**Hand-over note: benchtop automatic screw locking machine with two tables**

I visited a specialist maker of small assembly machines. It sells through dealers to workshops that assemble phones, toys and appliances. The operator must be able to load one table while the machine drives screws on the other.

- **Volume and cost:** 300 a year; factory cost up to 4,000 euros.
- **Bench place:** 1000 wide, 900 deep and 850 mm high, including everything that moves and all leads. The empty machine may weigh up to 100 kg.
- **Work:** up to 10 kg on each table, fixture included. Screw points lie within 180 x 300 mm and differ by up to 80 mm in height.
- **Screws:** M1.4, 2 to 5 mm long, heads 2.5 mm across, Phillips 00, 0.1 N m. Some sit in recesses 5 mm wide and 20 mm deep. Other small screws, up to 0.25 N m, will follow, so whatever touches the screw must be quick to change.
- **Pace:** one screw in 2.5 s at the farthest point.
- **Accuracy:** back to a taught point within 0.1 mm.
- **Faults:** report a missing screw, or one that stands 1.5 mm proud.
- **Supply:** 220 V AC through an IEC C13 lead, 1200 W at most; shop air at 0.5 to 0.6 MPa.
- **Surroundings:** indoors, some dust. Loose screws fall on the machine every day and must not reach live parts.
- **Safety:** emergency stop to IEC 60204-1. Dealers fit a light curtain where it is needed, so it needs a connection.
- **Service:** a dealer's mechanic changes a motor or readjusts a drive with hand tools, and taught points survive.

The maker saws, mills, turns, grinds, cuts and bends sheet, welds and paints. Regular suppliers do castings, extrusions, mouldings, printed parts, springs, plating and circuit boards, and catalogue parts come within days.

---

**What the note asks of the drives**

The heaviest mover is a loaded table: 10 kg plus about 2 kg of its own (estimate). The head weighs about 7 kg, of which 2.2 kg also moves vertically (estimates). The worst push comes when the driver is blocked and the vertical drive gives its peak.

**1. The tables move and the bridge stands**

A fixed bridge carries the head sideways (X) and vertically (Z). Two tables, 386 mm apart, run fore and aft (Y1, Y2).

- A bridge moving over fixed tables would weigh about 24 kg with its head. At 8 m/s² it needs 192 N, against 96 N for a loaded table, and it sweeps over the operator's hands.
- One wide table for both jobs cannot be loaded while it works.

X works to 305 mm each side of the middle. The inner 85 mm belongs to the screw presenter, which leaves 220 mm per table. Each table travels 380 mm, so the bit reaches at least 172 mm either way from the plate's middle. The plates are 186 x 190 mm with M4 threads for the dealers' fixtures. A 300 mm fixture therefore overhangs, and at loading it stands 53 mm past the deck's edge.

**2. Short screws are carried by vacuum**

Blowing screws through a hose is faster, but a 2 mm screw with a 2.5 mm head can turn over in it. Instead, a bought presenter between the tables offers one screw at a time and the nozzle lifts it.

The tip has a 2.7 mm pocket and a 2.1 mm throat. At 0.08 MPa it holds with 0.08 × π/4 × 2.1² = 0.28 N, hundreds of times a screw's weight. Its nose, 4 mm across and 25.5 mm long, enters the recesses. Tip and bit change with the screw. Shop air feeds an ejector, so no pump is needed.

**3. The driver gives way, and tells**

Driver and nozzle ride on separate blocks of one 12 mm rail, each with 6 mm of sprung float. The driver's spring gives 13 to 26 N and the nozzle's 7 to 11 N. A fork sensor goes dark once the driver has risen 1 mm, which means a proud screw or a collision. A vacuum switch reports a missing screw.

**4. Belts for the long travels, a ball screw for height**

A 24-tooth pulley of 3 mm pitch moves the belt 72 mm a turn, so 800 mm/s needs 667 rpm. A screw of 20 mm lead would need 2400 rpm, where a stepper has lost much of its torque, and three long ones would strain the cost aim. One belt drive design therefore serves X, Y1 and Y2.

| Axis | Needs | Has |
|---|---|---|
| X | 7.5 kg with its share of the drag chain × 12 m/s² = 90 N | 100 N lasting, 170 N peak |
| Y1, Y2 | 12 kg × 8 m/s² = 96 N | the same |
| Z | 2.2 kg × (9.8 + 9) m/s² = 41 N, plus the springs | 170 N lasting, 340 N peak |
| Spindle | 0.25 N m | 0.32 N m lasting, 0.9 N m peak |

- **Z brake:** the slide's weight asks 22 N × 20 mm / 2π = 0.07 N m; the brake holds 1 N m.
- **Y guide:** each table has one 15 mm rail with two blocks. A 10 kg load 90 mm off centre gives 8.8 N m, and the vertical drive's 340 N peak there another 31 N m. Over the 15 mm rail that is about 1,300 N a block, and about 2.5 kN with the push also 150 mm fore or aft, against a static rating of about 16 kN.
- **Belt tension:** 110 N a strand. Where a carriage brakes close to its motor, the long strand holds it and the short one goes loose once the force passes the set tension. At 55 N a strand, normal moves of up to 96 N would do that. The drives hold emergency braking to 100 N; whether the motor's shaft bears the pull of 2 × 110 = 220 N is still to be checked. Many NEMA 23 motors allow about 75 N; the pulley would then need an outer bearing.
- **End stops:** a loaded table brings ½ × 12 × 0.8² = 3.8 J, so two buffers share it. The head brings ½ × 7.5 × 0.8² = 2.4 J to one; the buffer's rating for that has to be confirmed.

**5. A hollow bridge that hides motor and harness**

Beam and columns are aluminium extrusions of about 10 kg together. The same sections in steel add about 19 kg and use up the 100 kg allowed. With I ≈ 5·10⁶ mm⁴, 100 N at the middle of a 700 mm span bends the beam about 0.002 mm. Twist, from a bit 222 mm in front of the beam's middle, is still to be added.

The X motor lies inside the beam. The lines to the head rise in the right column, run through the beam and cross in a drag chain. The vacuum tube and the driver's cable hang in free loops.

**6. A dowelled frame under a sheet skin**

Milled bars carry beds and columns. Dowels locate the beds, yokes, plates, columns, beam and head, so that parts go back where they were. The console is bent, welded sheet lowered over the frame. At 300 a year this avoids moulds, which serves the cost aim.

Deck kerbs 6 mm high, cover strips above them and fences beside the beds keep loose screws from the electrics.

**7. Stopping**

A two-channel relay handles the emergency stop and the light curtain's socket. The motors brake first: a loaded table stops in 12 × 0.8² / (2 × 100) = 38 mm. The relay then drops 48 V and the Z brake after 0.2 s.

**Making**

- **Bent sheet:** console and white covers in 1.5 mm steel, beam hood and motor cover in 1 mm, base plate, chain shelf and presenter stand in 3 mm, deck in 2 mm aluminium, most inner parts in galvanised steel. Laser cut and, unless flat, bent; corners need relief, and clinch nuts replace threads in thin sheet.
- **Extrusions:** beam, columns and corner brackets, sawn and milled. The beam's two rail seats are cut in one set-up.
- **Milled 6061:** bars, beds, carriages, brackets, clamps. Inside corners carry cutter radii; threads in edges are cut in a jig.
- **Turned:** nozzle parts, rod and post in stainless steel, the gland in brass, idler pins in carbon steel.
- **Bought:** motors, drives, supplies, rails, ball screw, belts, screwdriver, presenter, screen, switches, chain and air parts. Springs and the control board are made to drawing.

**Assembly**

1. Base plate and feet, then the filled electrical tray.
2. Both Y units between the cross bars, then the side bars, lowered on as one frame.
3. Control board; fitted console over the frame.
4. Columns, air parts and beam; then the X drive, rails, carriage, end plates and front cover.
5. Z unit with driver and nozzle, built on the bench and dowelled on; then its cover.
6. Hood, chain, deck, yokes, strips, plates, presenter, rear door and hatches. Lines are laid as the units go in.
7. With a light curtain plugged in, test earth and stop circuit, home the axes, teach the pickup point; then cap the curtain's socket.

For service, the X motor comes out behind its own cover. Y belts are tensioned from above with the strip and its front post off. Y motors come down through hatches in the base.

**Check against the note**

The model that follows still lacks two changes named here: service stand and guarding by table. Both hold up its release, and so do the costing and the open check of the motor shafts under the belts' pull.

| Target | Verdict |
|---|---|
| Bench place | Met: about 835 x 790 x 753 mm, swept by chain, tube and inner leads; the mains plug and its lead have about 165 mm behind the inlet, the air hose about 210 mm behind the regulator |
| 100 kg | Met: 80 kg |
| 10 kg a table | Met at 8 m/s²: 96 N for 0.1 s at a time, against 170 N peak and 110 N of belt tension |
| 180 x 300 x 80 mm | Met: 220 x 344 mm in plan and 111 mm of Z travel. Where the highest points also lie in 20 mm recesses, 80 + 20 + 5 mm for the hanging screw is 105 mm, which leaves 6 mm of clearance; a travel of 91 mm would serve open points only |
| M1.4 screws, 0.25 N m, recesses | Met: 0.32 N m; 4 mm nose |
| Quick change | Met for tip and bit: one unscrews, the other pulls out of a latch. To be tested for the presenter |
| 2.5 s | To be tested. X 0.84 + Z 0.91 + driving 0.33 + grip 0.1 ≈ 2.2 s |
| 0.1 mm | To be tested. One encoder step is 72/4000 = 0.018 mm; belt stretch adds to it |
| Fault reports | To be tested; the sensor acts at 1 mm |
| 220 V, 1200 W | Met: 700 W of supplies, about 820 W drawn at 85% efficiency |
| Loading during work | Missed: each table has its own drive, but one stop circuit serves both, so a hand in the curtain or guard at one table stops the other too |
| Shop air, light curtain | Curtain met: a four-pole socket at the rear takes its two relay contacts, but gives it no supply. Air not shown: whether the ejector draws 0.08 MPa from a 0.5 MPa supply has to be checked on its data sheet |
| Loose screws, dust | To be tested |
| Emergency stop | To be tested, including the belts under 100 N of braking |
| Service | Missed for the Y motors until the machine has its lifting points and stand; the rest to be tested |
| 4,000 euros | Not costed; parts and hours must be added up before release. Belts, one shared drive design and untooled sheet serve it |

Trade-offs I accept, the first and last only once changed:

- The Y motor hatches are underneath, so an 80 kg machine must be raised or moved over the bench's edge. It needs lifting points and a service stand that leaves the hatches free; the stand's hold against tipping has to be worked out.
- The covers are not sealed, so against fine dust the guides have only their blocks' wipers.
- The belt axes have no switch at the far end; encoder and buffers guard it.
- The light curtain's socket leaves the factory capped, with its circuit open, so that nothing runs until a curtain or an interlocked guard is connected; a link plug there would leave the operator's hands unguarded. The guards' part of the stop circuit must be split by table, while the emergency stop still halts everything; how the head is kept off the table being loaded has to be worked out.

design.py (build123d, millimetres) builds the pieces and their assembly, and ends with product, the parts list, where each made piece names the folder of its shop programs. Its other words: bodies: what moves as one, the first standing still; joins: how the copies of a body hold; joints: a tree, each at 0 in the pose drawn; stops: copies that meet at the end of a range; loops: pins that close a linkage; couples: gears, screws, belts and cables; springs: their two ends; cables: drawn only; order: each copy with the way it comes from, and how far; show: about six seconds of the product at work; carries: the load of its use; yearly: how many are made in a year; spec: the ratings, loads, sizes and flows of such a product; drives: what moves each axis; tools: tool points with their payload. Part 1 of 5:

FILE: design.py
"""Benchtop four-axis screw locking robot: a fixed bridge (X, Z), two tables (Y1, Y2) and a vacuum nozzle."""

import math

from build123d import *


UP, DOWN, RIGHT, LEFT, REAR, FRONT = (0, 0, 1), (0, 0, -1), (1, 0, 0), (-1, 0, 0), (0, 1, 0), (0, -1, 0)
SIDES = (-1, 1)
CUT = Mode.SUBTRACT

# Metric screws
PITCH = {3: 0.5, 4: 0.7, 5: 0.8, 6: 1.0, 8: 1.25}
CLEAR = {3: 3.4, 4: 4.5, 5: 5.5, 6: 6.6, 8: 9}
CAP_HEAD = {3: 5.5, 4: 7, 5: 8.5, 6: 10, 8: 13}
COUNTERBORE = {3: (6, 3.5), 4: (8, 4.5), 5: (9.5, 5.5), 8: (14, 9)}
KEY = {3: 2.5, 4: 3, 5: 4, 6: 5, 8: 6}
CLINCH = {3: (4.2, 6.3, 1.5), 4: (5.4, 7.9, 2)}  # shank, body, height
DOWEL_D, DIAMOND_SHANK, DIAMOND_HEAD, DIAMOND_LAND, DIAMOND_W = 6, 6.02, 5.97, 1, 4.6  # shank r6, head e8
DIAMOND_SHOULDER, DIAMOND_SINK = (9, 2), (9.5, 2.2)
LOCATOR_D, LOCATOR_L, LOCATOR_SEAT, LOCATOR_SLIP, LOCATOR_SLOT = 5, 16, 8, 5.02, 6  # ISO 2338 m6: half of it is pressed in, the other piece slips over it
LEAD_IN = 0.5
DRILL_POINT = 140

# Console: y = 0 is the deck's front edge
SHEET, BEND_R = 1.5, 1.5
FOOT_H, FOOT_D = 15, 40
FEET = [(s * 305, y) for s in SIDES for y in (55, 540)]
HALF_W, FRONT_Y, REAR_Y, CORNER_R = 350, -95, 635, 50
DECK_Z, DECK_T, DECK_HALF, DECK_END = 160, 2, 325, 634
TOP_Z = DECK_Z - DECK_T
BAND_Z, SLOPE, BROW_R = 40, 35, 3  # the upright band, the panel's lean, its bends
BROW_Y = FRONT_Y + (TOP_Z - BAND_Z) * math.tan(math.radians(SLOPE))
PANEL = Plane((0, FRONT_Y, BAND_Z), RIGHT, (0, -math.cos(math.radians(SLOPE)), math.sin(math.radians(SLOPE))))
FRONT_LIP_Y, SIDE_LIP_X, REAR_LIP_Y = 14, 308, 615  # ledges under the deck
PORT_X, PORT_Y, PORT_Z, PORT_TOP = (181, 273), -86, 28.5, 43
PORT_MID = sum(PORT_X) / 2
USB_X, USB_PITCH, USB_MOUTH = (-248, -202), 28, (15, 8)
DSUB_X, DSUB_PITCH, DSUB_MOUTH, PIN_HOLE_X = 205, 25, (18, 9.5), 187.5  # DE-9
ROCKER_X, ROCKER_MOUTH = 250, (25, 18)
BUTTON_V, BUTTON_X, BUTTON_D, STOP_D = 86, (148, 222, 296), 19, 22
SCREEN_V, SCREEN, SCREEN_BODY, SCREEN_GLASS, SCREEN_PROUD, SCREEN_DEPTH = 71.5, (187, 139), (175, 125), (143, 83), 5, 30
SCREEN_CLAMPS = [(s * (SCREEN_BODY[0] / 2), v) for s in SIDES for v in (-40, 25)]
DECK_EDGE_X, DECK_EDGE_Y = (-253, -91, 91, 253), 8
DECK_FRONT_SCREWS = [(x, DECK_EDGE_Y) for x in DECK_EDGE_X]
DECK_REAR_SCREWS = [(x, DECK_END - DECK_EDGE_Y) for x in DECK_EDGE_X]
DECK_SIDE_X, DECK_SIDE_Y = 319, (47, 317, 587)
DECK_SCREWS = DECK_FRONT_SCREWS + DECK_REAR_SCREWS + [(s * DECK_SIDE_X, y) for s in SIDES for y in DECK_SIDE_Y]
DOOR_Z, DOOR_MOUTH, DOOR = 87, (240, 104), (270, 128)
DOOR_SCREWS = [(s * 128, DOOR_Z + t * 45) for s in SIDES for t in SIDES]
FAN_AT, FAN_SIZE, FAN_T, FAN_PITCH = (-230, 85), 80, 25, 71.5
INLET_AT, INLET_MOUTH, INLET_PITCH = (270, 62), (28, 32), 38  # IEC 60320 C14
SOCKETS_AT, SOCKET_D, PLUG_L = [(x, 115) for x in (155, 190, 225)], 16, 35  # GX16 for presenter, light curtain and pedal
SHELL_STUD, DOOR_STUD = (215, 50), (106, 50)  # earth studs

# Frame
BASE_T, BASE_HALF, BASE_Y, BASE_NOTCH_Y = 3, 347, (-92, 632), -82
FLOOR_Z = FOOT_H + BASE_T
BAR_T, SIDE_BAR_X, SIDE_BAR_END = 12, 340, 612
SIDE_BAR_H = TOP_Z - SHEET - FLOOR_Z
SIDE_BAR_Z = FLOOR_Z + SIDE_BAR_H / 2
SIDE_BAR_SCREWS_Y = (34, 260, 600)
CROSS_HALF = SIDE_BAR_X - BAR_T / 2
CORNER_SCREWS_Z, CORNER_PINS_Z = (-45, 45), (-28, 28)
CROSS_FOOT_X, CROSS_WINDOW = (-100, 100), ((108, 312), (36, 96))
BEARER_W, BEARER_T, BEARER_SCREWS_X = 90, 12, (-25, 25)
EARTH_STUD = (270, 596)
HATCH, HATCH_MOUTH, HATCH_AT = (304, 96), (280, 74), [(s * 160, -32) for s in SIDES]  # under the control panel
HATCH_HOLES = [(x, t * 43) for x in (-140, 0, 140) for t in SIDES]
MOTOR_HATCH, MOTOR_HATCH_MOUTH, MOTOR_HATCH_Y = (96, 88), (70, 74), 530  # under each Y motor
MOTOR_HATCH_HOLES = [(s * 43, t * 22) for s in SIDES for t in SIDES]

# Belt axes X, Y1 and Y2: x across the belt, y along it, z from the motor's face
X_STROKE, Y_STROKE, Z_STROKE = 610, 400, 115
X_SPARE, Y_SPARE, Z_SPARE = 3, 10, 2  # from the end of the work to the buffer
X_RANGE, Y_RANGE, Z_RANGE = (-X_STROKE / 2 - X_SPARE, X_STROKE / 2 + X_SPARE), (-Y_SPARE, Y_STROKE - Y_SPARE), (Z_SPARE - Z_STROKE, Z_SPARE)
PULLEY_PAST, END_PAST = 36, 67  # past the end of the stroke
TEETH, BELT_PITCH, PULLEY_R, PULLEY_FLANGE_R = 24, 3, 11.08, 14  # HTD 3M
BELT_Z, BELT_R = (9.5, 24.5), (11.1, 12.4)  # set to 110 N a strand
WEB_T, RAIL_SEAT_Z, SHOULDER_Z, CARRIAGE_Z = 6, 9, 10, 33
MOTOR_W, MOTOR_BOLTS, MOTOR_PILOT, MOTOR_SHAFT, MOTOR_L = 57, 47.14, 38.1, (8, 21), 95  # NEMA 23
MOTOR_SCREWS = [(s * MOTOR_BOLTS / 2, t * MOTOR_BOLTS / 2) for s in SIDES for t in SIDES]
MOTOR_EAR, MOTOR_EAR_HOLE = 5, 5.2  # plain holes: the threads are in the machine
PILOT_BORE, SHAFT_FLAT, PULLEY_SCREW_Z = 38.2, 3.5, 16
SLIDER, SLIDER_Y, LOCK_Y, TAKE_UP = (24, 12), (-22, 39), (21, 33), 3
PIN_D, PIN_HEAD, IDLER_BEARINGS_Z = 8, (11, 2), (11, 18)
CLAMP_L, CLAMP_T, JAW_T, JAW_GROOVES, CLAMP_FOOT_Z = 32, 6, 4, 10, 10.5
CLAMP_X = -BELT_R[1] - CLAMP_T / 2
CLAMP_SCREWS_Y, JAW_SCREWS_Y, JAW_SCREW_Z = (-6, 6), (-12, 12), 28.7
SENSOR_SCREWS_Y, SENSOR_H, SENSOR_HOLE = (-8, 8), 17, 8.5
FLAG_T, FLAG_L, FLAG_H, FLAG_FOOT, FLAG_SCREW_X, FLAG_SCREWS_Y = 1, 14, 15, 17.5, 14, (-3.5, 3.5)
BUFFER_D, BUFFER_H = 12, 15

# Guides: rail width and height, pitch, screw, counterbore; block width, height, length, gap, holes, screw, depth
EG15 = dict(w=15, h=12.5, pitch=60, screw=4, sink=(7.5, 5.3), W=34, H=24, L=56.8, gap=4.5, holes=(26, 26), thread=4, deep=6)
MGN15 = dict(w=15, h=10, pitch=40, screw=3, sink=(6, 4.5), W=32, H=16, L=42, gap=4, holes=(25, 20), thread=3, deep=4)
MGN12C = dict(w=12, h=8, pitch=25, screw=3, sink=(6, 4.5), W=27, H=13, L=34.7, gap=3, holes=(20, 15), thread=3, deep=3.5)
MGN12H = MGN12C | dict(L=45.4, holes=(20, 20))  # bears 36 N m; the Z drive's peak asks 23
BLOCKS_Y, SEAT_W, FLOAT_SEAT_W = (-29, 29), 15.2, 12.2
X_RAIL_L, Y_RAIL_L, Z_RAIL_L, FLOAT_RAIL_L = 740, 530, 210, 100

# Tables
TABLE_X, TABLE_Y = 193, 97
TABLE, TABLE_T, TABLE_Z = (186, 190), 10, 196
GRID_PITCH, GRID_COUNT, TABLE_CORNER = (18.5, 20), 9, (83, 85)
RISER, RISER_X, RISER_SCREWS_Y, TABLE_SHIFT = (10, 100), 51, (-30, 30), 32
TABLE_PINS = [(s * RISER_X, s * 10) for s in SIDES]
BED_Z, BED_X, LANE_W, Y_BELT_X = 116, (-48, 88), 32, 38
BED_MID = TABLE_Y + Y_STROKE / 2
BED_HALF = Y_STROKE / 2 + END_PAST
BED_SCREWS_X, BED_PINS_X = (-27, 73), (-40, 82)
Y_SENSOR = (-40, 6 - Y_STROKE / 2)
FENCE_T, FENCE_H, FENCE_SCREWS_Y = 1, 40, (-230, 0, 230)
CROSS_Y = [BED_MID + s * (BED_HALF + BAR_T / 2) for s in SIDES]
Y_CARRIAGE, Y_CARRIAGE_T, Y_CARRIAGE_SINK = (68, 2 * (END_PAST - BUFFER_H)), 14, 6.5
Y_BUFFERS_X, Y_BUFFER_Z = (-26, 26), BED_Z + CARRIAGE_Z + 3.5
YOKE_T, YOKE_SCREWS, YOKE_PINS = 8, [(s * 26, t * 29) for s in SIDES for t in SIDES], [(0, t * 29) for t in SIDES]  # about the carriage's middle
YOKE_Z = BED_Z + CARRIAGE_Z + Y_CARRIAGE_T
KERB_X, KERB_Z, KERB_GROOVE = 41, 166, (7, 4.5)  # from the table's middle, under the cover strip
STRIP_W, STRIP_L, STRIP_Z, STRIP_LIP, STRIP_NOSE_W, STRIP_TAIL_R = 88, 615, 182, 9, 81, 12
STRIP_FRONT_SCREWS_X, STRIP_FRONT_SCREW_Z, STRIP_REAR_SCREWS_X, STRIP_REAR_SCREW = (-23, 23), 169, (-18, 18), 8
POST_W, POST_H, POST_SCREWS_X = 2 * KERB_X - 2, STRIP_Z - SHEET - TOP_Z, (-15, 15)

# Bridge
COLUMN_X, COLUMN_Y, COLUMN_Z = (350.5, 378), (455, 555), (32, 495)
COLUMN_PAD_X, COLUMN_PAD_TOP = SIDE_BAR_X + BAR_T / 2, 140
COLUMN_BOLTS_Y, COLUMN_BOLTS_Z, BEAM_BOLT_X = (493, 545), (-35, 35), 365
BEAM_PIN = (355, COLUMN_BOLTS_Y[1])
DUCT_X, DUCT_Y, DUCT_MOUTH = (357, 372), (503, 535), (28, 50)  # the cable duct
DUCT_MID = sum(DUCT_Y) / 2
BEAM_HALF, BEAM_Z, BEAM_H, BEAM_TOP = X_STROKE / 2 + END_PAST, 550, 110, 604
BEAM_WEB_Y, BEAM_REAR_Y, BEAM_FLOOR_T, BEAM_WALL = 482, 582, 8, 4
X_RAIL_Z, X_SENSOR_Z = 36, 1  # from the beam's middle
BEAM_END_SCREWS = [(478.5, 502), (478.5, 598), (576, 501), (576, 598)]
BEAM_SLOT_X, BEAM_SLOT = 172, (56, 34)  # where the harness comes out
HOOD_T, HOOD_TOP_SCREWS, HOOD_REAR_SCREWS_X = 1, [(x, 556) for x in (-330, -110, 110, 330)], (-240, 0, 240)
MOTOR_COVER_X, MOTOR_COVER_SCREWS = (0.5 - BEAM_HALF, -260), [(x, BEAM_Z + s * 37) for x in (-355, -280) for s in SIDES]
END_PLATE_T = COLUMN_X[1] - BEAM_HALF
COVER_Y, COVER_H, COVER_LIP = 429, 106, 8.5
COVER_SCREW_X, COVER_SCREWS_Z = 365, (-36.5, 36.5)
COVER_BAR, COVER_BAR_SCREWS_Z, X_BUFFER_Y, X_BUFFER_NOTCH = (11, 18, 98), (-22, 22), 442.5, 22
ANGLE_LEG, ANGLE_T, ANGLE_W, ANGLE_R, ANGLE_SCREWS = 76, 21, 44, 16, (44, 63)
X_CARRIAGE_HALF, X_CARRIAGE_T, ARM_HALF, ARM_Z = 48, 10, 37, (55.5, 71.5)
ARM_SCREWS = [(s * 25, t * sum(ARM_Z) / 2) for s in SIDES for t in SIDES]
ARM_DOWELS = [(12, t * sum(ARM_Z) / 2) for t in SIDES]

# Air: one row behind the right column, where it is reached without a tool
AIR_X, AIR_AXIS, AIR_UNIT, AIR_PORT = 367, 17, (22, 50, 28), (11, 10)
REGULATOR_Z, REGULATOR_SCREWS_Z, VALVE_Z, EJECTOR_Z, FILTER_Z = (116, 144), (160, 172), 225, 310, 385
AIR_HOLES, FILTER_D, FILTER_L, FILTER_SCREWS_Z = [(s * 6.5, s * 19) for s in SIDES], 18, 52, (-14, 14)
AIR_ENTRY_D, LEAD_ENTRY_Z, TUBE_ENTRY_Z = 10, 267, 435  # into the column's duct

# Drag chain
CHAIN_Y, CHAIN_Z, CHAIN_START, LINK_PITCH, LINK_H, LINK_W = 510, 615, 113, 25, 19, 40
LINKS, LINKS_LYING, LINKS_BENT, LINK_SWING = 24, 12, 6, 32
CHAIN_END_SCREWS = [(18, s * 8) for s in SIDES]

# Head: y from the seat of the Z rail, z from 20 above the lower edge of the Z plate
HEAD_Y, HEAD_Z = 416, 390
Z_PLATE_HALF, Z_PLATE_Y, Z_PLATE_Z = 38.5, (-1, 10), (-20, 314)
Z_COVER_Y, Z_COVER_Z, Z_NOTCH, Z_COVER_SCREWS_Z = -71, (-21, 317), (60, 80), (57, 247, 287)
Z_RAIL_Z, Z_BLOCKS_Z = 90, (125, 168)
SCREW_Y, SCREW_D, SCREW_LEAD, SCREW_END = -40, 12, 20, -21  # ball screw 1220
SLIDE_HALF, SLIDE_Y, SLIDE_Z, SLIDE_SINK = 23, (-24, -16), (50, 184), 3.5
EAR_X, EAR_Z = -37, (126, 136)  # meets the lower buffer
HOUSING_Y, HOUSING_Z = (-56, SLIDE_Y[0]), (68, 126)
HOUSING_SCREWS = [(s * 17.5, z) for s in SIDES for z in (78, 100)]
NUT_D, NUT_L, NUT_FLANGE, NUT_CIRCLE = 24, 30, (40, 30, 8), 32
NUT_SCREWS = [(s * NUT_CIRCLE / 2 * math.cos(math.radians(30)), SCREW_Y + t * NUT_CIRCLE / 2 * math.sin(math.radians(30))) for s in SIDES for t in SIDES]
BRIDGE_HALF, BRIDGE_SCREWS_X, BEARING_BLOCK_Z, MOTOR_PLATE_Z = 36.5, (-30.5, 30.5), (142, 160), (196, 206)
THRUST_D, THRUST_W, JOURNAL_D, RETAINER_T = 22, 7, 8, 3  # bearing 708
THRUST_PROUD = 0.3  # the outer rings stand proud, so that the retainer squeezes them
THRUST_TOP = BEARING_BLOCK_Z[1] + THRUST_PROUD
RETAINER_SCREWS = [(s * 16, SCREW_Y + t * 8) for s in SIDES for t in SIDES]
COUPLING_D, COUPLING_Z, Z_MOTOR_L = 25, (169.5, 195.5), 108
Z_SENSOR, Z_BUFFER_TOP, Z_BUFFER_LOW = (31, 59), (18, -21), (-31.5, -20)
Z_BUFFER_D, Z_BUFFER_H = 10, MOTOR_PLATE_Z[0] - SLIDE_Z[1] - Z_SPARE  # takes 0.8 J
STOP_BLOCK_TOP = EAR_Z[0] + Z_RANGE[0] - Z_BUFFER_H
STOP_BLOCK_X, STOP_BLOCK_Y, STOP_BLOCK_Z = (-38, -25), (-26, 0), (STOP_BLOCK_TOP - 20, STOP_BLOCK_TOP)
STOP_BLOCK_SCREWS = [(Z_BUFFER_LOW[0], STOP_BLOCK_TOP - z) for z in (5, 15)]
WIRE_NOTCH_X, WIRE_NOTCH_Y, HEAD_SOCKETS_Z, HEAD_SOCKETS_ROOM = 30.5, (-30.5, -21.5), (256, 281), 24
FLOAT_PLATE_X, FLOAT_PLATE_Y, FLOAT_LUG_Y = (-11, 14), (-64, HOUSING_Y[0]), -68.5
FLOAT_SEAT_Y, FLOAT_RAIL_Z, FLOAT = -63, 21, 6
FLOAT_Y = FLOAT_SEAT_Y - MGN12H["H"]
DRIVER_BLOCK_Z, NOZZLE_BLOCK_Z = 38.5, -8
DATUM_X, DATUM_H = MGN12H["W"] / 2, 3  # both brackets lie against the reference side of their blocks
FLOAT_SENSOR, VANE_X, VANE_T, VANE_EAR_Y = (-60, 55), (22, FLOAT_PLATE_X[1] + SENSOR_H + 1), 2, -65  # the vane reaches past the tips of the fork
LEAD_CLIP, LEAD_LOOP_Z = (HOUSING_Y[0] + 5, HOUSING_Z[1] - 5), (42, 133)  # the float sensor's lead: its clip, and its lowest and highest point
BIT_Y, BIT_Z, BIT_D, BIT_TIP_D = -111, (-74, 26), 4, 1.4
DRIVER_W, DRIVER_Z, DRIVER_CAPS, DRIVER_PILOT, DRIVER_CIRCLE = 56, (43, 147), (7, 6), 30, 46
DRIVER_SCREWS = [(s * DRIVER_CIRCLE / 2 / math.sqrt(2), t * DRIVER_CIRCLE / 2 / math.sqrt(2)) for s in SIDES for t in SIDES]
DRIVER_PLATE_Z, DRIVER_PILOT_BORE = (33, DRIVER_Z[0]), DRIVER_PILOT + 0.04
LEG_T, LEG_Z = 5, (10, FLOAT_SENSOR[1] - 1)  # the vane, as high as the leg, breaks the beam after 1 of float
CHUCK_D, CHUCK_Z = 19, 8
NOZZLE_PLATE_Z, NOZZLE_EYE_Z, NOZZLE_BACK_HALF, NOZZLE_BACK_T = (-29, -21), (-18, -10), 26, 13
NOZZLE_BACK_TOP = LEG_Z[0] - FLOAT
LIMIT_ROD, GUIDE_POST, SPRING_D, NUT_M4_H = (-30, -64), (21, -84), 7, 3.2
SLEEVE_D, SLEEVE_Z, NECK_D, PORT_ON_SLEEVE = 13, (-47, -13), 10, -35.5
PORT_TURN = 45  # from the right toward the front, so that over the left table the tube passes before the presenter
TIP_D, TIP_BORE, TIP_Z = 4, 2.7, -75  # for M1.4 screws; tip and bit are changed with the screw
TIP_MOUTH, TIP_SEAT, TIP_THROAT = (3.5, 0.7), 1.5, (2.1, 2)  # diameter and length; the seat's depth
GLAND_AF, GLAND_H = 14, 11
SHELF_X, SHELF_NOSE_X, SHELF_T, SHELF_SCREWS = (-36, 26), -6, 3, [(-26, 292), (19, 292)]
CLIP_X, CLIP_Z, CLIP_T = 47, (298, 305), 1.5  # where tube and cable leave the head

# Presenter
PRESENTER_Y, PRESENTER_HALF, PRESENTER_L, PRESENTER_STEP = 291, 54, 200, 75
PRESENTER_Z, PRESENTER_DECK, PRESENTER_H, PICK_Z = 183, 68, 135, 254
SEAT_HALF, SEAT_T, SEAT_Y = 58, 12, (281, 493)
STAND_T, STAND_H, STAND_Y, STAND_SLOTS_Y = 3, 31, (290, 480), (305, 465)
SEAT_PLAY = 0.5  # the seat slides between the stand's coated flanges until their screws draw them in
STAND_HALF = SEAT_HALF + SEAT_PLAY / 2 + STAND_T
STAND_SCREWS = [(s * 25, y) for s in SIDES for y in (320, 450)]
PRESENTER_SCREWS, TRIM = [(0, 345), (0, 425)], 2
STOP, STOP_SCREWS_X, STOP_SET_Z = (32, 8, 18), (-10, 10), 14

# Electrics
TRAY_HALF, TRAY_Y, TRAY_T, STANDOFF_H = 310, (70, 490), 1.5, 12
TRAY_Z = FOOT_H + STANDOFF_H + TRAY_T
TRAY_POSTS = [(x, y) for x in (-298, 0, 298) for y in (90, 470)]
MOTOR_SUPPLY_AT, MOTOR_SUPPLY, MOTOR_SUPPLY_HOLES = (-215, 205), (124, 225, 41), [(s * 25, t * 75) for s in SIDES for t in SIDES]
LOGIC_SUPPLY_AT, LOGIC_SUPPLY, LOGIC_SUPPLY_HOLES = (-80, 160), (97, 129, 30), [(0, s * 40) for s in SIDES]
SUPPLY_PLATE_LIP = 16
DRIVES_X, DRIVE_Y, DRIVE, DRIVE_HOLES_Y = (-100, -55, -10, 35), 375, (34, 118, 75), (-55, 55)
SERVO_DRIVE_X, SERVO_DRIVE, DRIVE_PLUG_Y, DRIVE_PLUGS_Z = 85, (40, 118, 88), 50, (27, 59)
DIN_AT, DIN_L, DIN_SCREWS_X = [(-205, 410), (60, 170)], 150, (-65, 65)
TERMINALS_X, TERMINALS, CONTACTOR_X, CONTACTOR, RELAY_X, RELAY = -228, (56, 52, 46), 62, (36, 70, 66), 98, (22.5, 99, 90)
BOARD, BOARD_T, BOARD_Z, BOARD_HOLES, BOARD_POST = (180, 100), 1.6, 88, [(x, t * 45) for x in (-85, 0, 85) for t in SIDES], 10
BOARD_Y = CROSS_Y[1] + BAR_T / 2 + BOARD_POST
# The board's sockets: name, place, poles
BOARD_SOCKETS = {"supply": (-70, -43, 2), "screen": (-50, -43, 4), "debug": (-33, -43, 3), "usb": (-16, -43, 4), "presenter": (17, -43, 5), "air": (36, -43, 4),
                 "relay": (54, -43, 5), "fan": (70, -43, 2), "pulse X": (-69, 43, 5), "pulse Y1": (-51, 43, 5), "pulse Y2": (-33, 43, 5), "pulse Z": (-15, 43, 5),
                 "driver": (17, 43, 7), "panel left": (37, 43, 4), "panel right": (54, 43, 4), "pedal": (-82, -9, 3),
                 "home X": (82, 27, 3), "home Y1": (82, 9, 3), "home Y2": (82, -9, 3), "head": (82, -27, 6)}


# ---------------------------------------------------------------- features

def facing(spot, way, x_way=None):
    """A place whose z points along way."""
    return Plane(origin=spot, x_dir=x_way, z_dir=way).location


def span(size, middle=0):
    return middle - size / 2, middle + size / 2


def slab(xs, ys, zs, mode=Mode.ADD):
    """A block between two x, two y and two z."""
    with Locations((min(xs), min(ys), min(zs))):
        Box(*(abs(b - a) for a, b in (xs, ys, zs)), align=(Align.MIN,) * 3, mode=mode)


def turned(profile, spots=((0, 0, 0),), way=UP, mode=Mode.ADD):
    """A profile of (radius, height) revolved at each spot."""
    body = Solid.revolve(Face(Wire.make_polygon([(r, 0, z) for r, z in profile])), 360, Axis.Z)
    with Locations(*(facing(spot, way) for spot in spots)):
        add(body, mode=mode)


def shaft(profile):
    """A solid of (radius, z) corners about the z axis."""
    turned([(0, profile[0][1]), *profile, (0, profile[-1][1])])


def groove(z, d, width):
    turned([(d / 2, z), (d, z), (d, z + width), (d / 2, z + width)], mode=CUT)


def bosses(spots, way, d, length, mode=Mode.ADD):
    with Locations(*(facing(spot, way) for spot in spots)):
        Cylinder(d / 2, length, align=(Align.CENTER, Align.CENTER, Align.MIN), mode=mode)


def holes(spots, way, d, depth, sink=None, lead_in=0):
    """Holes into the face that looks along way; sink is a counterbore's diameter and depth."""
    mouth = [(sink[0] / 2, 0), (sink[0] / 2, -sink[1]), (d / 2, -sink[1])] if sink else [(d / 2 + lead_in, 0), (d / 2, -lead_in)] if lead_in else [(d / 2, 0)]
    turned([(0, 0), *mouth, (d / 2, -depth), (0, -depth)], spots, way, CUT)


def tapped(spots, way, d, depth):
    """Blind threads: the pilot runs three pitches further."""
    r, end = (d - PITCH[d]) / 2, depth + 3 * PITCH[d]
    turned([(0, 0), (d / 2, 0), (d / 2, -depth), (r, -depth), (r, -end), (0, -end - r / math.tan(math.radians(DRILL_POINT / 2)))], spots, way, CUT)


def pin_seats(spots, way, d=LOCATOR_D, depth=LOCATOR_SEAT + 1):
    """Blind reamed holes for the locating pins."""
    r = d / 2
    turned([(0, 0), (r + LEAD_IN, 0), (r, -LEAD_IN), (r, -depth), (0, -depth - r / math.tan(math.radians(DRILL_POINT / 2)))], spots, way, CUT)


def pin_mates(spots, way, depth, blind=False):
    """A reamed hole, and a slot that points at it: they go over two dowels whose distance is a little off."""
    first, second = map(Vector, spots)
    if blind:
        pin_seats([first], way, LOCATOR_SLIP, depth)
    else:
        holes([first], way, LOCATOR_SLIP, depth, lead_in=LEAD_IN)
    with BuildSketch() as slot:
        SlotOverall(LOCATOR_SLOT, LOCATOR_SLIP)
    extrude(Plane(second, second - first, way) * slot.sketch, depth, dir=-Vector(way), mode=CUT)


def countersunk(spots, way, d, depth):
    """Clearance for ISO 10642 heads, which are 2.24 d across."""
    holes(spots, way, CLEAR[d], depth, lead_in=1.12 * d - CLEAR[d] / 2)


def outline(corners):
    """A flat shape from corners (u, v) or (u, v, radius)."""
    with BuildSketch() as shape:
        Polygon(*(c[:2] for c in corners), align=None)
        for u, v, r in (c for c in corners if len(c) == 3):
            fillet(vertices().sort_by_distance((u, v, 0))[0], r)
    return shape.sketch


def bent_section(skin, t=SHEET, r=BEND_R):
    """The section of bent sheet: its outer skin turns left at each corner."""
    points = [Vector(p) for p in skin]
    inward = [Vector(a.Y - b.Y, b.X - a.X).normalized() for a, b in zip(points, points[1:])]
    inner = [p + (m + n) * (t / (1 + m.dot(n))) for p, m, n in zip(points, inward[:1] + inward, inward + inward[-1:])]
    rounded = lambda row, radius: [(p.X, p.Y, radius) if 0 < k < len(row) - 1 else (p.X, p.Y) for k, p in enumerate(row)]
    return outline(rounded(points, r + t) + rounded(inner, r)[::-1])


def along_x(shape, xs, mode=Mode.ADD):
    """A shape drawn in (y, z), extruded between two x."""
    extrude(Plane.YZ.offset(min(xs)) * shape, abs(xs[1] - xs[0]), dir=RIGHT, mode=mode)


def along_y(shape, ys, mode=Mode.ADD):
    """A shape drawn in (x, z), extruded between two y."""
    extrude(Plane.XZ.offset(-min(ys)) * shape, abs(ys[1] - ys[0]), dir=REAR, mode=mode)


def along_z(shape, zs, mode=Mode.ADD):
    extrude(Plane.XY.offset(min(zs)) * shape, abs(zs[1] - zs[0]), dir=UP, mode=mode)


def oblong(us, vs, r):
    return outline([(us[0], vs[0], r), (us[1], vs[0], r), (us[1], vs[1], r), (us[0], vs[1], r)])


def at_x(x, spots):
    return [(x, y, z) for y, z in spots]


def at_y(y, spots):
    return [(x, y, z) for x, z in spots]


def at_z(z, spots):
    return [(x, y, z) for x, y in spots]


def moved(at, spots):
    return [(at[0] + x, at[1] + y) for x, y in spots]


def in_head(x, y, z):
    return [x, y + HEAD_Y, z + HEAD_Z]


def rail_holes(guide, length):
    count = int((length - guide["w"]) // guide["pitch"]) + 1
    return [(k - (count - 1) / 2) * guide["pitch"] for k in range(count)]


def block_holes(guide, across=0, along=0):
    return [(across + s * guide["holes"][0] / 2, along + t * guide["holes"][1] / 2) for s in SIDES for t in SIDES]


def chain_angles(lying, bent):
    """Each link's angle when so many lie on the beam and so many form the bend."""
    return [180 * min(max((k + 1 - lying) / bent, 0), 1) for k in range(LINKS)]


def chain_pins(angles):
    pins = [(CHAIN_START, CHAIN_Z)]
    for a in map(math.radians, angles):
        pins.append((pins[-1][0] - LINK_PITCH * math.cos(a), pins[-1][1] + LINK_PITCH * math.sin(a)))
    return pins


CHAIN_ANGLES = chain_angles(LINKS_LYING, LINKS_BENT)
CHAIN_PINS = chain_pins(CHAIN_ANGLES)
SHELF_Z = CHAIN_PINS[-1][1] - LINK_H / 2 - HEAD_Z


# ---------------------------------------------------------------- console shell

def make_front_panel():
    """The sloped control panel, with the middle of the band below and the deck's ledge above."""
    rise = CORNER_R / math.sin(math.radians(SLOPE))
    with BuildPart() as panel:
        along_x(bent_section([(FRONT_LIP_Y, TOP_Z), (BROW_Y, TOP_Z), (FRONT_Y, BAND_Z), (FRONT_Y, FOOT_H)], r=BROW_R), span(2 * HALF_W))
        knee = (BROW_R + SHEET) * math.tan(math.radians(SLOPE / 2))
        with BuildSketch(PANEL):  # the band is left only between the port recesses; the corners follow the side panels
            for s in SIDES:
                with Locations((s * (PORT_X[0] + HALF_W) / 2, knee - 20)):
                    Rectangle(HALF_W - PORT_X[0], 40)
                with Locations((s * (HALF_W - CORNER_R / 2), rise / 2)):
                    Rectangle(CORNER_R, rise)
            with Locations(*((s * (HALF_W - CORNER_R), rise) for s in SIDES)):
                Ellipse(CORNER_R, rise, mode=CUT)
            for s in SIDES:
                with Locations((s * (PORT_X[0] + HALF_W) / 2, knee - 20)):
                    Rectangle(HALF_W - PORT_X[0], 40)
        extrude(amount=20, both=True, mode=CUT)
        with BuildSketch(PANEL):
            with Locations((0, SCREEN_V)):
                Rectangle(SCREEN_BODY[0] + 1, SCREEN_BODY[1] + 1)
            with Locations(*((x, BUTTON_V) for x in (*BUTTON_X[:2], *(-x for x in BUTTON_X)))):
                Circle(BUTTON_D / 2 + 0.2)
            with Locations((BUTTON_X[2], BUTTON_V)):
                Circle(STOP_D / 2 + 0.2)
        extrude(amount=-SHEET, mode=CUT)
        holes(at_z(TOP_Z, DECK_FRONT_SCREWS), UP, CLINCH[3][0], SHEET)
    return panel.part


def make_right_panel():
    """The right wall: a ledge on top, the front end rolled round the corner under the control panel."""
    lean, centre = math.radians(SLOPE), Vector(HALF_W - CORNER_R, FRONT_Y + CORNER_R)
    under = lambda y: BAND_Z + (y - FRONT_Y) / math.tan(lean) - SHEET / math.sin(lean)
    edge = lambda a: under(centre.Y - CORNER_R * math.sin(a) + SHEET * math.cos(lean) * math.sin(a) ** 2)
    ledge = TOP_Z - SHEET
    brow = FRONT_Y + (ledge - under(FRONT_Y)) * math.tan(lean)
    with BuildPart() as wall:
        with BuildSketch(Plane.XY.offset(FOOT_H)):
            with Locations(centre):
                Circle(CORNER_R)
                Circle(CORNER_R - SHEET, mode=CUT)
                Rectangle(CORNER_R, CORNER_R, align=(Align.MIN, Align.MAX), mode=Mode.INTERSECT)
        extrude(amount=TOP_Z - FOOT_H)
        cuts = []  # the sloping edge is cut square to the sheet
        for a in (math.radians(k) for k in range(-6, 97, 6)):
            out = Vector(math.cos(a), -math.sin(a))
            cuts.append(Face(Wire.make_polygon([centre + out * r + Vector(0, 0, z) for r, z in ((CORNER_R - 4, edge(a)), (CORNER_R + 2, edge(a)), (CORNER_R + 2, 2 * TOP_Z), (CORNER_R - 4, 2 * TOP_Z))])))
        loft(cuts, mode=CUT)
        slab((PORT_X[1], centre.X), (FRONT_Y, FRONT_Y + SHEET), (FOOT_H, edge(math.pi / 2)))
        low = ledge - BEND_R - 1
        along_x(outline([(centre.Y, FOOT_H), (FRONT_LIP_Y, FOOT_H), (FRONT_LIP_Y, low), (FRONT_LIP_Y - SHEET, low), (FRONT_LIP_Y - SHEET, ledge),
                         (brow, ledge, BROW_R), (centre.Y, under(centre.Y))]), (HALF_W - SHEET, HALF_W))
        along_y(bent_section([(HALF_W, FOOT_H), (HALF_W, TOP_Z), (SIDE_LIP_X, TOP_Z)]), (FRONT_LIP_Y, REAR_Y))
        slab((HALF_W - SHEET, HALF_W), (COLUMN_Y[0] - 1, COLUMN_Y[1] + 1), (COLUMN_Z[0] - 1, COLUMN_PAD_TOP + 1), CUT)  # for the column's pad
        holes([(DECK_SIDE_X, y, TOP_Z) for y in DECK_SIDE_Y], UP, CLINCH[3][0], SHEET)
        holes([(SIDE_BAR_X, y, TOP_Z) for y in SIDE_BAR_SCREWS_Y[::2]], UP, 7, SHEET)
    return wall.part


def make_left_panel():
    with BuildPart() as wall:
        mirror(make_right_panel(), Plane.YZ)
    return wall.part


def make_rear_panel():
    """Door opening, fan grille, mains inlet and signal sockets"""
    inside, ys = HALF_W - SHEET, (REAR_Y - SHEET, REAR_Y)
    with BuildPart() as panel:
        along_x(bent_section([(REAR_Y, FOOT_H), (REAR_Y, TOP_Z), (REAR_LIP_Y, TOP_Z)]), span(2 * SIDE_LIP_X - 1))
        slab((-inside, inside), ys, (FOOT_H, TOP_Z - SHEET - BEND_R))
        with BuildSketch(Plane.XZ.offset(-REAR_Y)):
            with Locations((0, DOOR_Z)):
                RectangleRounded(*DOOR_MOUTH, 5)
            with Locations(INLET_AT):
                Rectangle(INLET_MOUTH[0] + 0.6, INLET_MOUTH[1] + 0.6)
            for k in range(-4, 5):
                with Locations((FAN_AT[0], FAN_AT[1] + 8 * k)):
                    SlotOverall(round(2 * math.sqrt(38 ** 2 - (8 * k) ** 2)), 5)
        extrude(amount=SHEET, mode=CUT)
        holes(at_y(REAR_Y, [(FAN_AT[0] + s * FAN_PITCH / 2, FAN_AT[1] + t * FAN_PITCH / 2) for s in SIDES for t in SIDES]), REAR, CLEAR[4], SHEET)
        holes(at_y(REAR_Y, [(INLET_AT[0] + s * INLET_PITCH / 2, INLET_AT[1]) for s in SIDES] + DOOR_SCREWS), REAR, CLINCH[3][0], SHEET)
        holes(at_y(REAR_Y, SOCKETS_AT), REAR, SOCKET_D + 0.4, SHEET)
        holes(at_y(REAR_Y, [SHELL_STUD]), REAR, 4, SHEET)
        holes(at_z(TOP_Z, DECK_REAR_SCREWS), UP, CLINCH[3][0], SHEET)
    return panel.part


def make_rear_door():
    """Gives the way to the control board"""
    with BuildPart() as door:
        with BuildSketch():
            RectangleRounded(*DOOR, 4)
            with GridLocations(12, 50, 15, 2):
                SlotOverall(36, 4, rotation=90, mode=CUT)
        extrude(amount=SHEET)
        holes([(x, z - DOOR_Z, SHEET) for x, z in DOOR_SCREWS], UP, CLEAR[3], SHEET)
        holes([(-DOOR_STUD[0], DOOR_STUD[1] - DOOR_Z, SHEET)], UP, 4, SHEET)
    return door.part


def port_plate(mouths, screws, d):
    """The back of a recess in the band, drawn about the recess's middle."""
    half, front, rear = (PORT_X[1] - PORT_X[0]) / 2 + SHEET, FRONT_Y + SHEET, PORT_Y + SHEET
    with BuildPart() as plate:
        along_z(bent_section([(half, front), (half, rear), (-half, rear), (-half, front)]), (FOOT_H, BAND_Z - 1))
        slab(span(2 * (half - SHEET - BEND_R)), (PORT_Y, rear), (FOOT_H, PORT_TOP))
        for x, (w, h) in mouths:
            slab(span(w + 0.4, x), (PORT_Y, rear), span(h + 0.4, PORT_Z), CUT)
        holes([(x, PORT_Y, PORT_Z) for x in screws], FRONT, d, SHEET)
    return plate.part


def make_usb_plate():
    return port_plate([(x + PORT_MID, USB_MOUTH) for x in USB_X], [x + PORT_MID + s * USB_PITCH / 2 for x in USB_X for s in SIDES], CLEAR[3])


def make_switch_plate():
    return port_plate([(DSUB_X - PORT_MID, DSUB_MOUTH), (ROCKER_X - PORT_MID, ROCKER_MOUTH)],
                      [PIN_HOLE_X - PORT_MID, *(DSUB_X - PORT_MID + s * DSUB_PITCH / 2 for s in SIDES)], 3.2)


def deck_panel(section, screws, stand_screws=()):
    """The deck's three panels part under the cover strips, where their kerbs keep dropped screws out; each slides out by itself. y = 0 is the middle."""
    with BuildPart() as panel:
        along_y(bent_section(section, DECK_T, DECK_T), span(DECK_END))
        for spots, d in ((screws, 3.8), (stand_screws, 5.2)):
            if spots:
                holes(at_z(DECK_T, moved((0, -DECK_END / 2), spots)), UP, d, DECK_T)
    return panel.part


def make_deck():
    x, kerb = TABLE_X - KERB_X, KERB_Z - TOP_Z
    return deck_panel([(-x, kerb), (-x, 0), (x, 0), (x, kerb)], [spot for spot in DECK_SCREWS if abs(spot[0]) < x], STAND_SCREWS)


def make_side_deck():
    x, kerb = TABLE_X + KERB_X, KERB_Z - TOP_Z
    return deck_panel([(x, kerb), (x, 0), (DECK_HALF, 0)], [spot for spot in DECK_SCREWS if spot[0] > x])


# ---------------------------------------------------------------- frame

MOTOR_HATCH_AT = [(s * TABLE_X + Y_BELT_X, MOTOR_HATCH_Y) for s in SIDES]
HATCH_SCREWS = [spot for places, spots in ((HATCH_AT, HATCH_HOLES), (MOTOR_HATCH_AT, MOTOR_HATCH_HOLES)) for at in places for spot in moved(at, spots)]


def make_base_plate():
    with BuildPart() as plate:
        with BuildSketch():
            add(outline([(-BASE_HALF, BASE_Y[0], CORNER_R - 3), (BASE_HALF, BASE_Y[0], CORNER_R - 3), (BASE_HALF, BASE_Y[1], 3), (-BASE_HALF, BASE_Y[1], 3)]))
            with Locations(*((s * PORT_MID, BASE_NOTCH_Y) for s in SIDES)):  # round the port recesses
                RectangleRounded(PORT_X[1] - PORT_X[0] + 8, 20, 1.5, align=(Align.CENTER, Align.MAX), mode=CUT)
            with Locations((130, 50)), GridLocations(64, 12, 4, 2):  # cooling air comes in here
                SlotOverall(54, 6, mode=CUT)
            with Locations(*HATCH_AT):
                RectangleRounded(*HATCH_MOUTH, 10, mode=CUT)
            with Locations(*MOTOR_HATCH_AT):
                RectangleRounded(*MOTOR_HATCH_MOUTH, 5, mode=CUT)
        extrude(amount=BASE_T)
        holes(at_z(BASE_T, BASE_SCREWS), UP, 7, BASE_T)
        holes(at_z(BASE_T, FEET), UP, CLEAR[6], BASE_T)
        holes(at_z(BASE_T, HATCH_SCREWS), UP, CLINCH[3][0], BASE_T)
        holes(at_z(BASE_T, TRAY_POSTS), UP, 7.1, BASE_T)
        holes(at_z(BASE_T, [EARTH_STUD]), UP, 4, BASE_T)
    return plate.part


BASE_SCREWS = [(s * SIDE_BAR_X, y) for s in SIDES for y in SIDE_BAR_SCREWS_Y] + [(x, y) for x in CROSS_FOOT_X for y in CROSS_Y]


def hatch(size, screws):
    with BuildPart() as lid:
        with BuildSketch():
            RectangleRounded(*size, 4)
        extrude(amount=SHEET)
        holes(at_z(SHEET, screws), UP, CLEAR[3], SHEET)
    return lid.part


def make_hatch():
    """Gives the way to the control panel's parts."""
    return hatch(HATCH, HATCH_HOLES)


def make_motor_hatch():
    """A Y motor is unscrewed and lowered through it with its pulley, while the bed stays."""
    return hatch(MOTOR_HATCH, MOTOR_HATCH_HOLES)


def make_side_bar():
    """Alike above and below its middle, so that it serves both sides; x points outward."""
    face, top = BAR_T / 2, SIDE_BAR_H / 2
    with BuildPart() as bar:
        slab(span(BAR_T), (CROSS_Y[0] - BAR_T / 2, SIDE_BAR_END), span(SIDE_BAR_H))
        for ys in ((58, 245), (275, 440)):
            along_x(oblong(ys, span(84), 12), span(BAR_T), CUT)
        along_x(oblong(span(DUCT_MOUTH[0], DUCT_MID), span(DUCT_MOUTH[1] + 30), 7), span(BAR_T), CUT)
        holes([(face, y, z) for y in CROSS_Y for z in CORNER_SCREWS_Z], RIGHT, CLEAR[5], BAR_T, COUNTERBORE[5])
        for y in CROSS_Y:
            pin_mates([(face, y, z) for z in CORNER_PINS_Z], RIGHT, BAR_T)
        holes([(face, y, z) for y in COLUMN_BOLTS_Y for z in COLUMN_BOLTS_Z], RIGHT, 8, BAR_T)
        holes([(face, COLUMN_BOLTS_Y[0], 0)], RIGHT, DOWEL_D, BAR_T, lead_in=LEAD_IN)
        holes([(face, COLUMN_BOLTS_Y[1], 0)], RIGHT, DOWEL_D, BAR_T, DIAMOND_SINK)
        for s in SIDES:
            tapped([(0, y, s * top) for y in SIDE_BAR_SCREWS_Y], (0, 0, s), 6, 15)
    return bar.part


def make_cross_bar():
    """Front and rear: carries the ends of both beds and of the bearer, the buffers and, at the rear, the control board."""
    face, step = -BAR_T / 2, TOP_Z - 2
    units = [s * TABLE_X for s in SIDES]
    with BuildPart() as bar:
        along_y(outline([(-CROSS_HALF, FLOOR_Z), (CROSS_HALF, FLOOR_Z), (CROSS_HALF, step), (SIDE_LIP_X, step, 8), (SIDE_LIP_X - 4, TOP_Z),
                         (4 - SIDE_LIP_X, TOP_Z), (-SIDE_LIP_X, step, 8), (-CROSS_HALF, step)]), span(BAR_T))
        for s in SIDES:
            along_y(oblong(sorted(s * x for x in CROSS_WINDOW[0]), CROSS_WINDOW[1], 12), span(BAR_T), CUT)
        holes(at_y(face, [(u + x, BED_Z + SHOULDER_Z / 2) for u in units for x in BED_SCREWS_X] + [(x, TOP_Z - BEARER_T / 2) for x in BEARER_SCREWS_X]), FRONT, CLEAR[5], BAR_T)
        holes([(u + Y_BELT_X, face, BED_Z - SLIDER[1] / 2) for u in units], FRONT, CLEAR[4], BAR_T)
        for u in units:
            pin_mates([(u + x, face, BED_Z + SHOULDER_Z / 2) for x in BED_PINS_X], FRONT, BAR_T)
        holes([(u + x, face, Y_BUFFER_Z) for u in units for x in Y_BUFFERS_X], FRONT, 4, BAR_T)
        holes([(x, face, BOARD_Z + z) for x, z in BOARD_HOLES], FRONT, 3, BAR_T)
        tapped([(u + x, 0, TOP_Z) for u in units for x in POST_SCREWS_X], UP, 4, 9)
        tapped([(x, 0, FLOOR_Z) for x in CROSS_FOOT_X], DOWN, 6, 15)
        for s in SIDES:
            tapped([(s * CROSS_HALF, 0, SIDE_BAR_Z + z) for z in CORNER_SCREWS_Z], (s, 0, 0), 5, 11)
            pin_seats([(s * CROSS_HALF, 0, SIDE_BAR_Z + z) for z in CORNER_PINS_Z], (s, 0, 0))
    return bar.part


def make_bearer():
    """Carries the presenter, under the deck."""
    with BuildPart() as bar:
        slab(span(BEARER_W), span(2 * BED_HALF), (0, BEARER_T))
        holes([(x, y - BED_MID, BEARER_T) for x, y in STAND_SCREWS], UP, 4, BEARER_T)
        holes([(x, y - BED_MID, BEARER_T) for x, y in DRIVE_SCREWS if abs(x) < BEARER_W / 2], UP, 7, BEARER_T)  # for the key
        for s in SIDES:
            tapped([(x, s * BED_HALF, BEARER_T / 2) for x in BEARER_SCREWS_X], (0, s, 0), 5, 10)
    return bar.part


def make_tray():
    """The electrical tray, stiffened by a flange in front and behind."""
    with BuildPart() as tray:
        along_x(bent_section([(TRAY_Y[0], 10), (TRAY_Y[0], 0), (TRAY_Y[1], 0), (TRAY_Y[1], 10)], TRAY_T), span(2 * TRAY_HALF))
        holes(at_z(TRAY_T, TRAY_POSTS), UP, CLEAR[4], TRAY_T)
        holes(at_z(TRAY_T, moved(MOTOR_SUPPLY_AT, MOTOR_SUPPLY_HOLES) + moved(LOGIC_SUPPLY_AT, LOGIC_SUPPLY_HOLES)), UP, 10, TRAY_T)  # for the heads under the supplies' plates
        holes(at_z(TRAY_T, TRAY_NUTS), UP, CLINCH[4][0], TRAY_T)
    return tray.part


def plate_holes(supply):
    return [(s * (supply[0] / 2 - 12), t * (supply[1] + SUPPLY_PLATE_LIP) / 2) for s in SIDES for t in SIDES]


def supply_plate(supply, screws):
    """A supply is screwed to it from below, and lifts out with it."""
    with BuildPart() as plate:
        with BuildSketch():
            RectangleRounded(supply[0], supply[1] + 2 * SUPPLY_PLATE_LIP, 3)
        extrude(amount=TRAY_T)
        holes(at_z(TRAY_T, screws + plate_holes(supply)), UP, CLEAR[4], TRAY_T)
    return plate.part


def make_motor_supply_plate():
    return supply_plate(MOTOR_SUPPLY, MOTOR_SUPPLY_HOLES)


def make_logic_supply_plate():
    return supply_plate(LOGIC_SUPPLY, LOGIC_SUPPLY_HOLES)


SUPPLY_SCREWS = moved(MOTOR_SUPPLY_AT, plate_holes(MOTOR_SUPPLY)) + moved(LOGIC_SUPPLY_AT, plate_holes(LOGIC_SUPPLY))
DRIVE_SCREWS = [(x, DRIVE_Y + y) for x in (*DRIVES_X, SERVO_DRIVE_X) for y in DRIVE_HOLES_Y]
DIN_SCREWS = [(u + x, v) for u, v in DIN_AT for x in DIN_SCREWS_X]
TRAY_NUTS = SUPPLY_SCREWS + DRIVE_SCREWS + DIN_SCREWS


def make_control_board():
    with BuildPart() as board:
        with BuildSketch():
            RectangleRounded(*BOARD, 2)
        extrude(amount=BOARD_T)
        holes(at_z(BOARD_T, BOARD_HOLES), UP, 3.2, BOARD_T)
    return board.part


# ---------------------------------------------------------------- pieces that the three belt axes share

def belt_openings(plane, stroke, depth):
    """Cuts the motor's pilot bore and threads at one end of a web, and the tensioner's slots at the other."""
    end, way = stroke / 2 + PULLEY_PAST, plane.z_dir
    holes([plane.from_local_coords((0, end, depth))], way, PILOT_BORE, depth)
    holes([plane.from_local_coords((x, end + y, depth)) for x, y in MOTOR_SCREWS], way, 4, depth)
    with BuildSketch() as slots:
        with Locations((0, -end)):
            SlotCenterToCenter(2 * TAKE_UP, PIN_D + 0.5, rotation=90)
        with Locations(*((0, y - end) for y in LOCK_Y)):
            SlotCenterToCenter(TAKE_UP + 2, CLEAR[4], rotation=90)
    extrude(plane * slots.sketch, depth, dir=way, mode=CUT)


def make_tensioner():
    """Slides under the web: one screw draws it, two lock it."""
    with BuildPart() as block:
        slab(span(SLIDER[0]), SLIDER_Y, (-SLIDER[1], 0))
        holes([(0, 0, -SLIDER[1])], DOWN, PIN_D, SLIDER[1], lead_in=LEAD_IN)
        holes([(0, y, 0) for y in LOCK_Y], UP, 4, SLIDER[1])
        tapped([(0, SLIDER_Y[0], -SLIDER[1] / 2)], FRONT, 4, 13)
    return block.part


IDLER_WASHER_Z = IDLER_BEARINGS_Z[1] + 5
PIN_TOP, PIN_TAPPED = IDLER_WASHER_Z - 0.1, 7
PIN_PROFILE = [(2.2, PIN_TOP), (2.5, PIN_TOP - 0.3), (2.5, IDLER_BEARINGS_Z[0]), (PIN_D / 2 - 0.2, IDLER_BEARINGS_Z[0]), (PIN_D / 2 - 0.2, 0), (PIN_D / 2 + 0.02, -1),
               (PIN_D / 2 + 0.02, -SLIDER[1]), (PIN_HEAD[0] / 2, -SLIDER[1]), (PIN_HEAD[0] / 2, -SLIDER[1] - PIN_HEAD[1])]


def make_idler_pin():
    """Pressed into the tensioner; a screw and washer in its end draw two 625 bearings against its shoulder."""
    with BuildPart() as pin:
        shaft(PIN_PROFILE)
        tapped([(0, 0, PIN_TOP)], UP, 3, PIN_TAPPED)
    return pin.part

def make_belt_clamp():
    """Hangs from the carriage and backs both ends of the belt."""
    with BuildPart() as clamp:
        slab(span(CLAMP_T, CLAMP_X), span(CLAMP_L), (CLAMP_FOOT_Z, CARRIAGE_Z))
        tapped([(CLAMP_X, y, CARRIAGE_Z) for y in CLAMP_SCREWS_Y], UP, 3, 9)
        holes([(-BELT_R[1], y, JAW_SCREW_Z) for y in JAW_SCREWS_Y], RIGHT, 3, CLAMP_T)
    return clamp.part


def make_belt_jaw():
    """Its grooves take five teeth of each end of the belt; its heel sets the gap for the belt's back."""
    face, top = -BELT_R[0], CARRIAGE_Z - 0.5
    with BuildPart() as jaw:
        slab((face, face + JAW_T), span(CLAMP_L), (CLAMP_FOOT_Z, top))
        slab((-BELT_R[1], face), span(CLAMP_L), (BELT_Z[1] + 1.2, top))
        for k in range(JAW_GROOVES):
            y = (k - (JAW_GROOVES - 1) / 2) * BELT_PITCH
            along_x(outline([(y - 0.95, CLAMP_FOOT_Z), (y + 0.95, CLAMP_FOOT_Z), (y + 0.95, BELT_Z[1] + 0.9, 0.9), (y - 0.95, BELT_Z[1] + 0.9, 0.9)]), (face, face + 1.3), CUT)
        holes([(face + JAW_T, y, JAW_SCREW_Z) for y in JAW_SCREWS_Y], RIGHT, CLEAR[3], JAW_T + BELT_R[1] - BELT_R[0])
    return jaw.part


def make_flag():
    """Breaks the home sensor's beam; the blade hangs from z = 0."""
    with BuildPart() as flag:
        along_y(bent_section([(FLAG_FOOT, 0), (-FLAG_T / 2, 0), (-FLAG_T / 2, -FLAG_H)], FLAG_T, FLAG_T), span(FLAG_L))
        holes([(FLAG_SCREW_X, y, 0) for y in FLAG_SCREWS_Y], UP, CLEAR[3], FLAG_T)
    return flag.part


# ---------------------------------------------------------------- tables

def make_y_bed():
    """Rail seat and belt lane, about the rail's middle"""
    with BuildPart() as bed:
        slab(BED_X, span(2 * BED_HALF), (0, SHOULDER_Z))
        slab(span(SEAT_W), span(2 * BED_HALF), (RAIL_SEAT_Z, SHOULDER_Z), CUT)
        slab(span(LANE_W, Y_BELT_X), span(2 * BED_HALF), (WEB_T, SHOULDER_Z), CUT)
        belt_openings(Plane((Y_BELT_X, 0, 0)), Y_STROKE, SHOULDER_Z)
        holes([(0, y, RAIL_SEAT_Z) for y in rail_holes(EG15, Y_RAIL_L)], UP, 4, RAIL_SEAT_Z)
        holes([(Y_SENSOR[0], Y_SENSOR[1] + y, SHOULDER_Z) for y in SENSOR_SCREWS_Y], UP, 3, SHOULDER_Z)
        holes(at_z(SHOULDER_Z, [Y_SENSOR]), UP, SENSOR_HOLE, SHOULDER_Z)
        for s, side in zip(SIDES, BED_X):
            tapped([(x, s * BED_HALF, SHOULDER_Z / 2) for x in BED_SCREWS_X], (0, s, 0), 5, 10)
            pin_seats([(x, s * BED_HALF, SHOULDER_Z / 2) for x in BED_PINS_X], (0, s, 0))
            tapped([(side, y, SHOULDER_Z / 2) for y in FENCE_SCREWS_Y], (s, 0, 0), 3, 6.5)
    return bed.part


def make_fence():
    """With the cross bars, two of them make the bed a closed trough: a screw that jumps the kerb stays off the electrics"""
    with BuildPart() as fence:
        along_x(oblong(span(2 * BED_HALF - 1), (0, FENCE_H), 1), span(FENCE_T))
        holes([(FENCE_T / 2, y, SHOULDER_Z / 2) for y in FENCE_SCREWS_Y], RIGHT, 3.8, FENCE_T)
    return fence.part


Y_BLOCK_SCREWS = [spot for y in BLOCKS_Y for spot in block_holes(EG15, 0, y)]
RISER_SCREWS = [(s * RISER_X, y) for s in SIDES for y in RISER_SCREWS_Y]


def make_y_carriage():
    """Comes up between the deck's kerbs, under the cover strip"""
    with BuildPart() as plate:
        with BuildSketch():
            RectangleRounded(*Y_CARRIAGE, 4)
        extrude(amount=Y_CARRIAGE_T)
        holes(at_z(Y_CARRIAGE_T, Y_BLOCK_SCREWS), UP, CLEAR[4], Y_CARRIAGE_T, (COUNTERBORE[4][0], Y_CARRIAGE_SINK))
        holes([(Y_BELT_X + CLAMP_X, y, Y_CARRIAGE_T) for y in CLAMP_SCREWS_Y], UP, CLEAR[3], Y_CARRIAGE_T, COUNTERBORE[3])
        holes([(Y_SENSOR[0] + FLAG_SCREW_X, y, Y_CARRIAGE_T) for y in FLAG_SCREWS_Y], UP, 3, Y_CARRIAGE_T)
        holes(at_z(Y_CARRIAGE_T, YOKE_SCREWS), UP, 5, Y_CARRIAGE_T)
        pin_seats(at_z(Y_CARRIAGE_T, YOKE_PINS), UP)
    return plate.part


YOKE_H = TABLE_Z - TABLE_T - YOKE_Z


def make_yoke():
    """Reaches out between kerbs and cover strip, and rises on both sides to the fixture plate; the carriage's middle lies behind its own."""
    with BuildPart() as yoke:
        with BuildSketch():
            RectangleRounded(2 * RISER_X + RISER[0], RISER[1], 1)
        extrude(amount=YOKE_H)
        slab(span(2 * RISER_X - RISER[0]), span(RISER[1]), (YOKE_T, YOKE_H), CUT)
        for s in SIDES:
            slab(span(KERB_GROOVE[0], s * (KERB_X + DECK_T / 2)), span(RISER[1]), (0, KERB_GROOVE[1]), CUT)
        holes(at_z(YOKE_T, moved((0, Y_SPARE), YOKE_SCREWS)), UP, CLEAR[5], YOKE_T)
        pin_mates(at_z(0, moved((0, Y_SPARE), YOKE_PINS)), DOWN, YOKE_T)
        tapped(at_z(YOKE_H, RISER_SCREWS), UP, 5, 13)
        pin_seats(at_z(YOKE_H, TABLE_PINS), UP, depth=LOCATOR_L - TABLE_PIN_PROUD + 1)
    return yoke.part


TABLE_PIN_PROUD, TABLE_PIN_ROOM = 6, 7.5


def make_fixture_plate():
    """A grid of M4 threads; two pins locate it, and a second set of holes shifts it inward."""
    with BuildPart() as plate:
        with BuildSketch():
            RectangleRounded(*TABLE, 3)
        extrude(amount=TABLE_T)
        with Locations((0, 0, TABLE_T)), GridLocations(*GRID_PITCH, GRID_COUNT, GRID_COUNT):
            Hole(2)
        holes(at_z(TABLE_T, RISER_SCREWS + [(x + TABLE_SHIFT, y) for x, y in RISER_SCREWS]), UP, CLEAR[5], TABLE_T, COUNTERBORE[5])
        holes([(s * TABLE_CORNER[0], t * TABLE_CORNER[1], TABLE_T) for s in SIDES for t in SIDES], UP, CLEAR[5], TABLE_T)
        for shift in (0, TABLE_SHIFT):
            pin_mates(at_z(0, moved((shift, 0), TABLE_PINS)), DOWN, TABLE_PIN_ROOM, blind=True)
    return plate.part
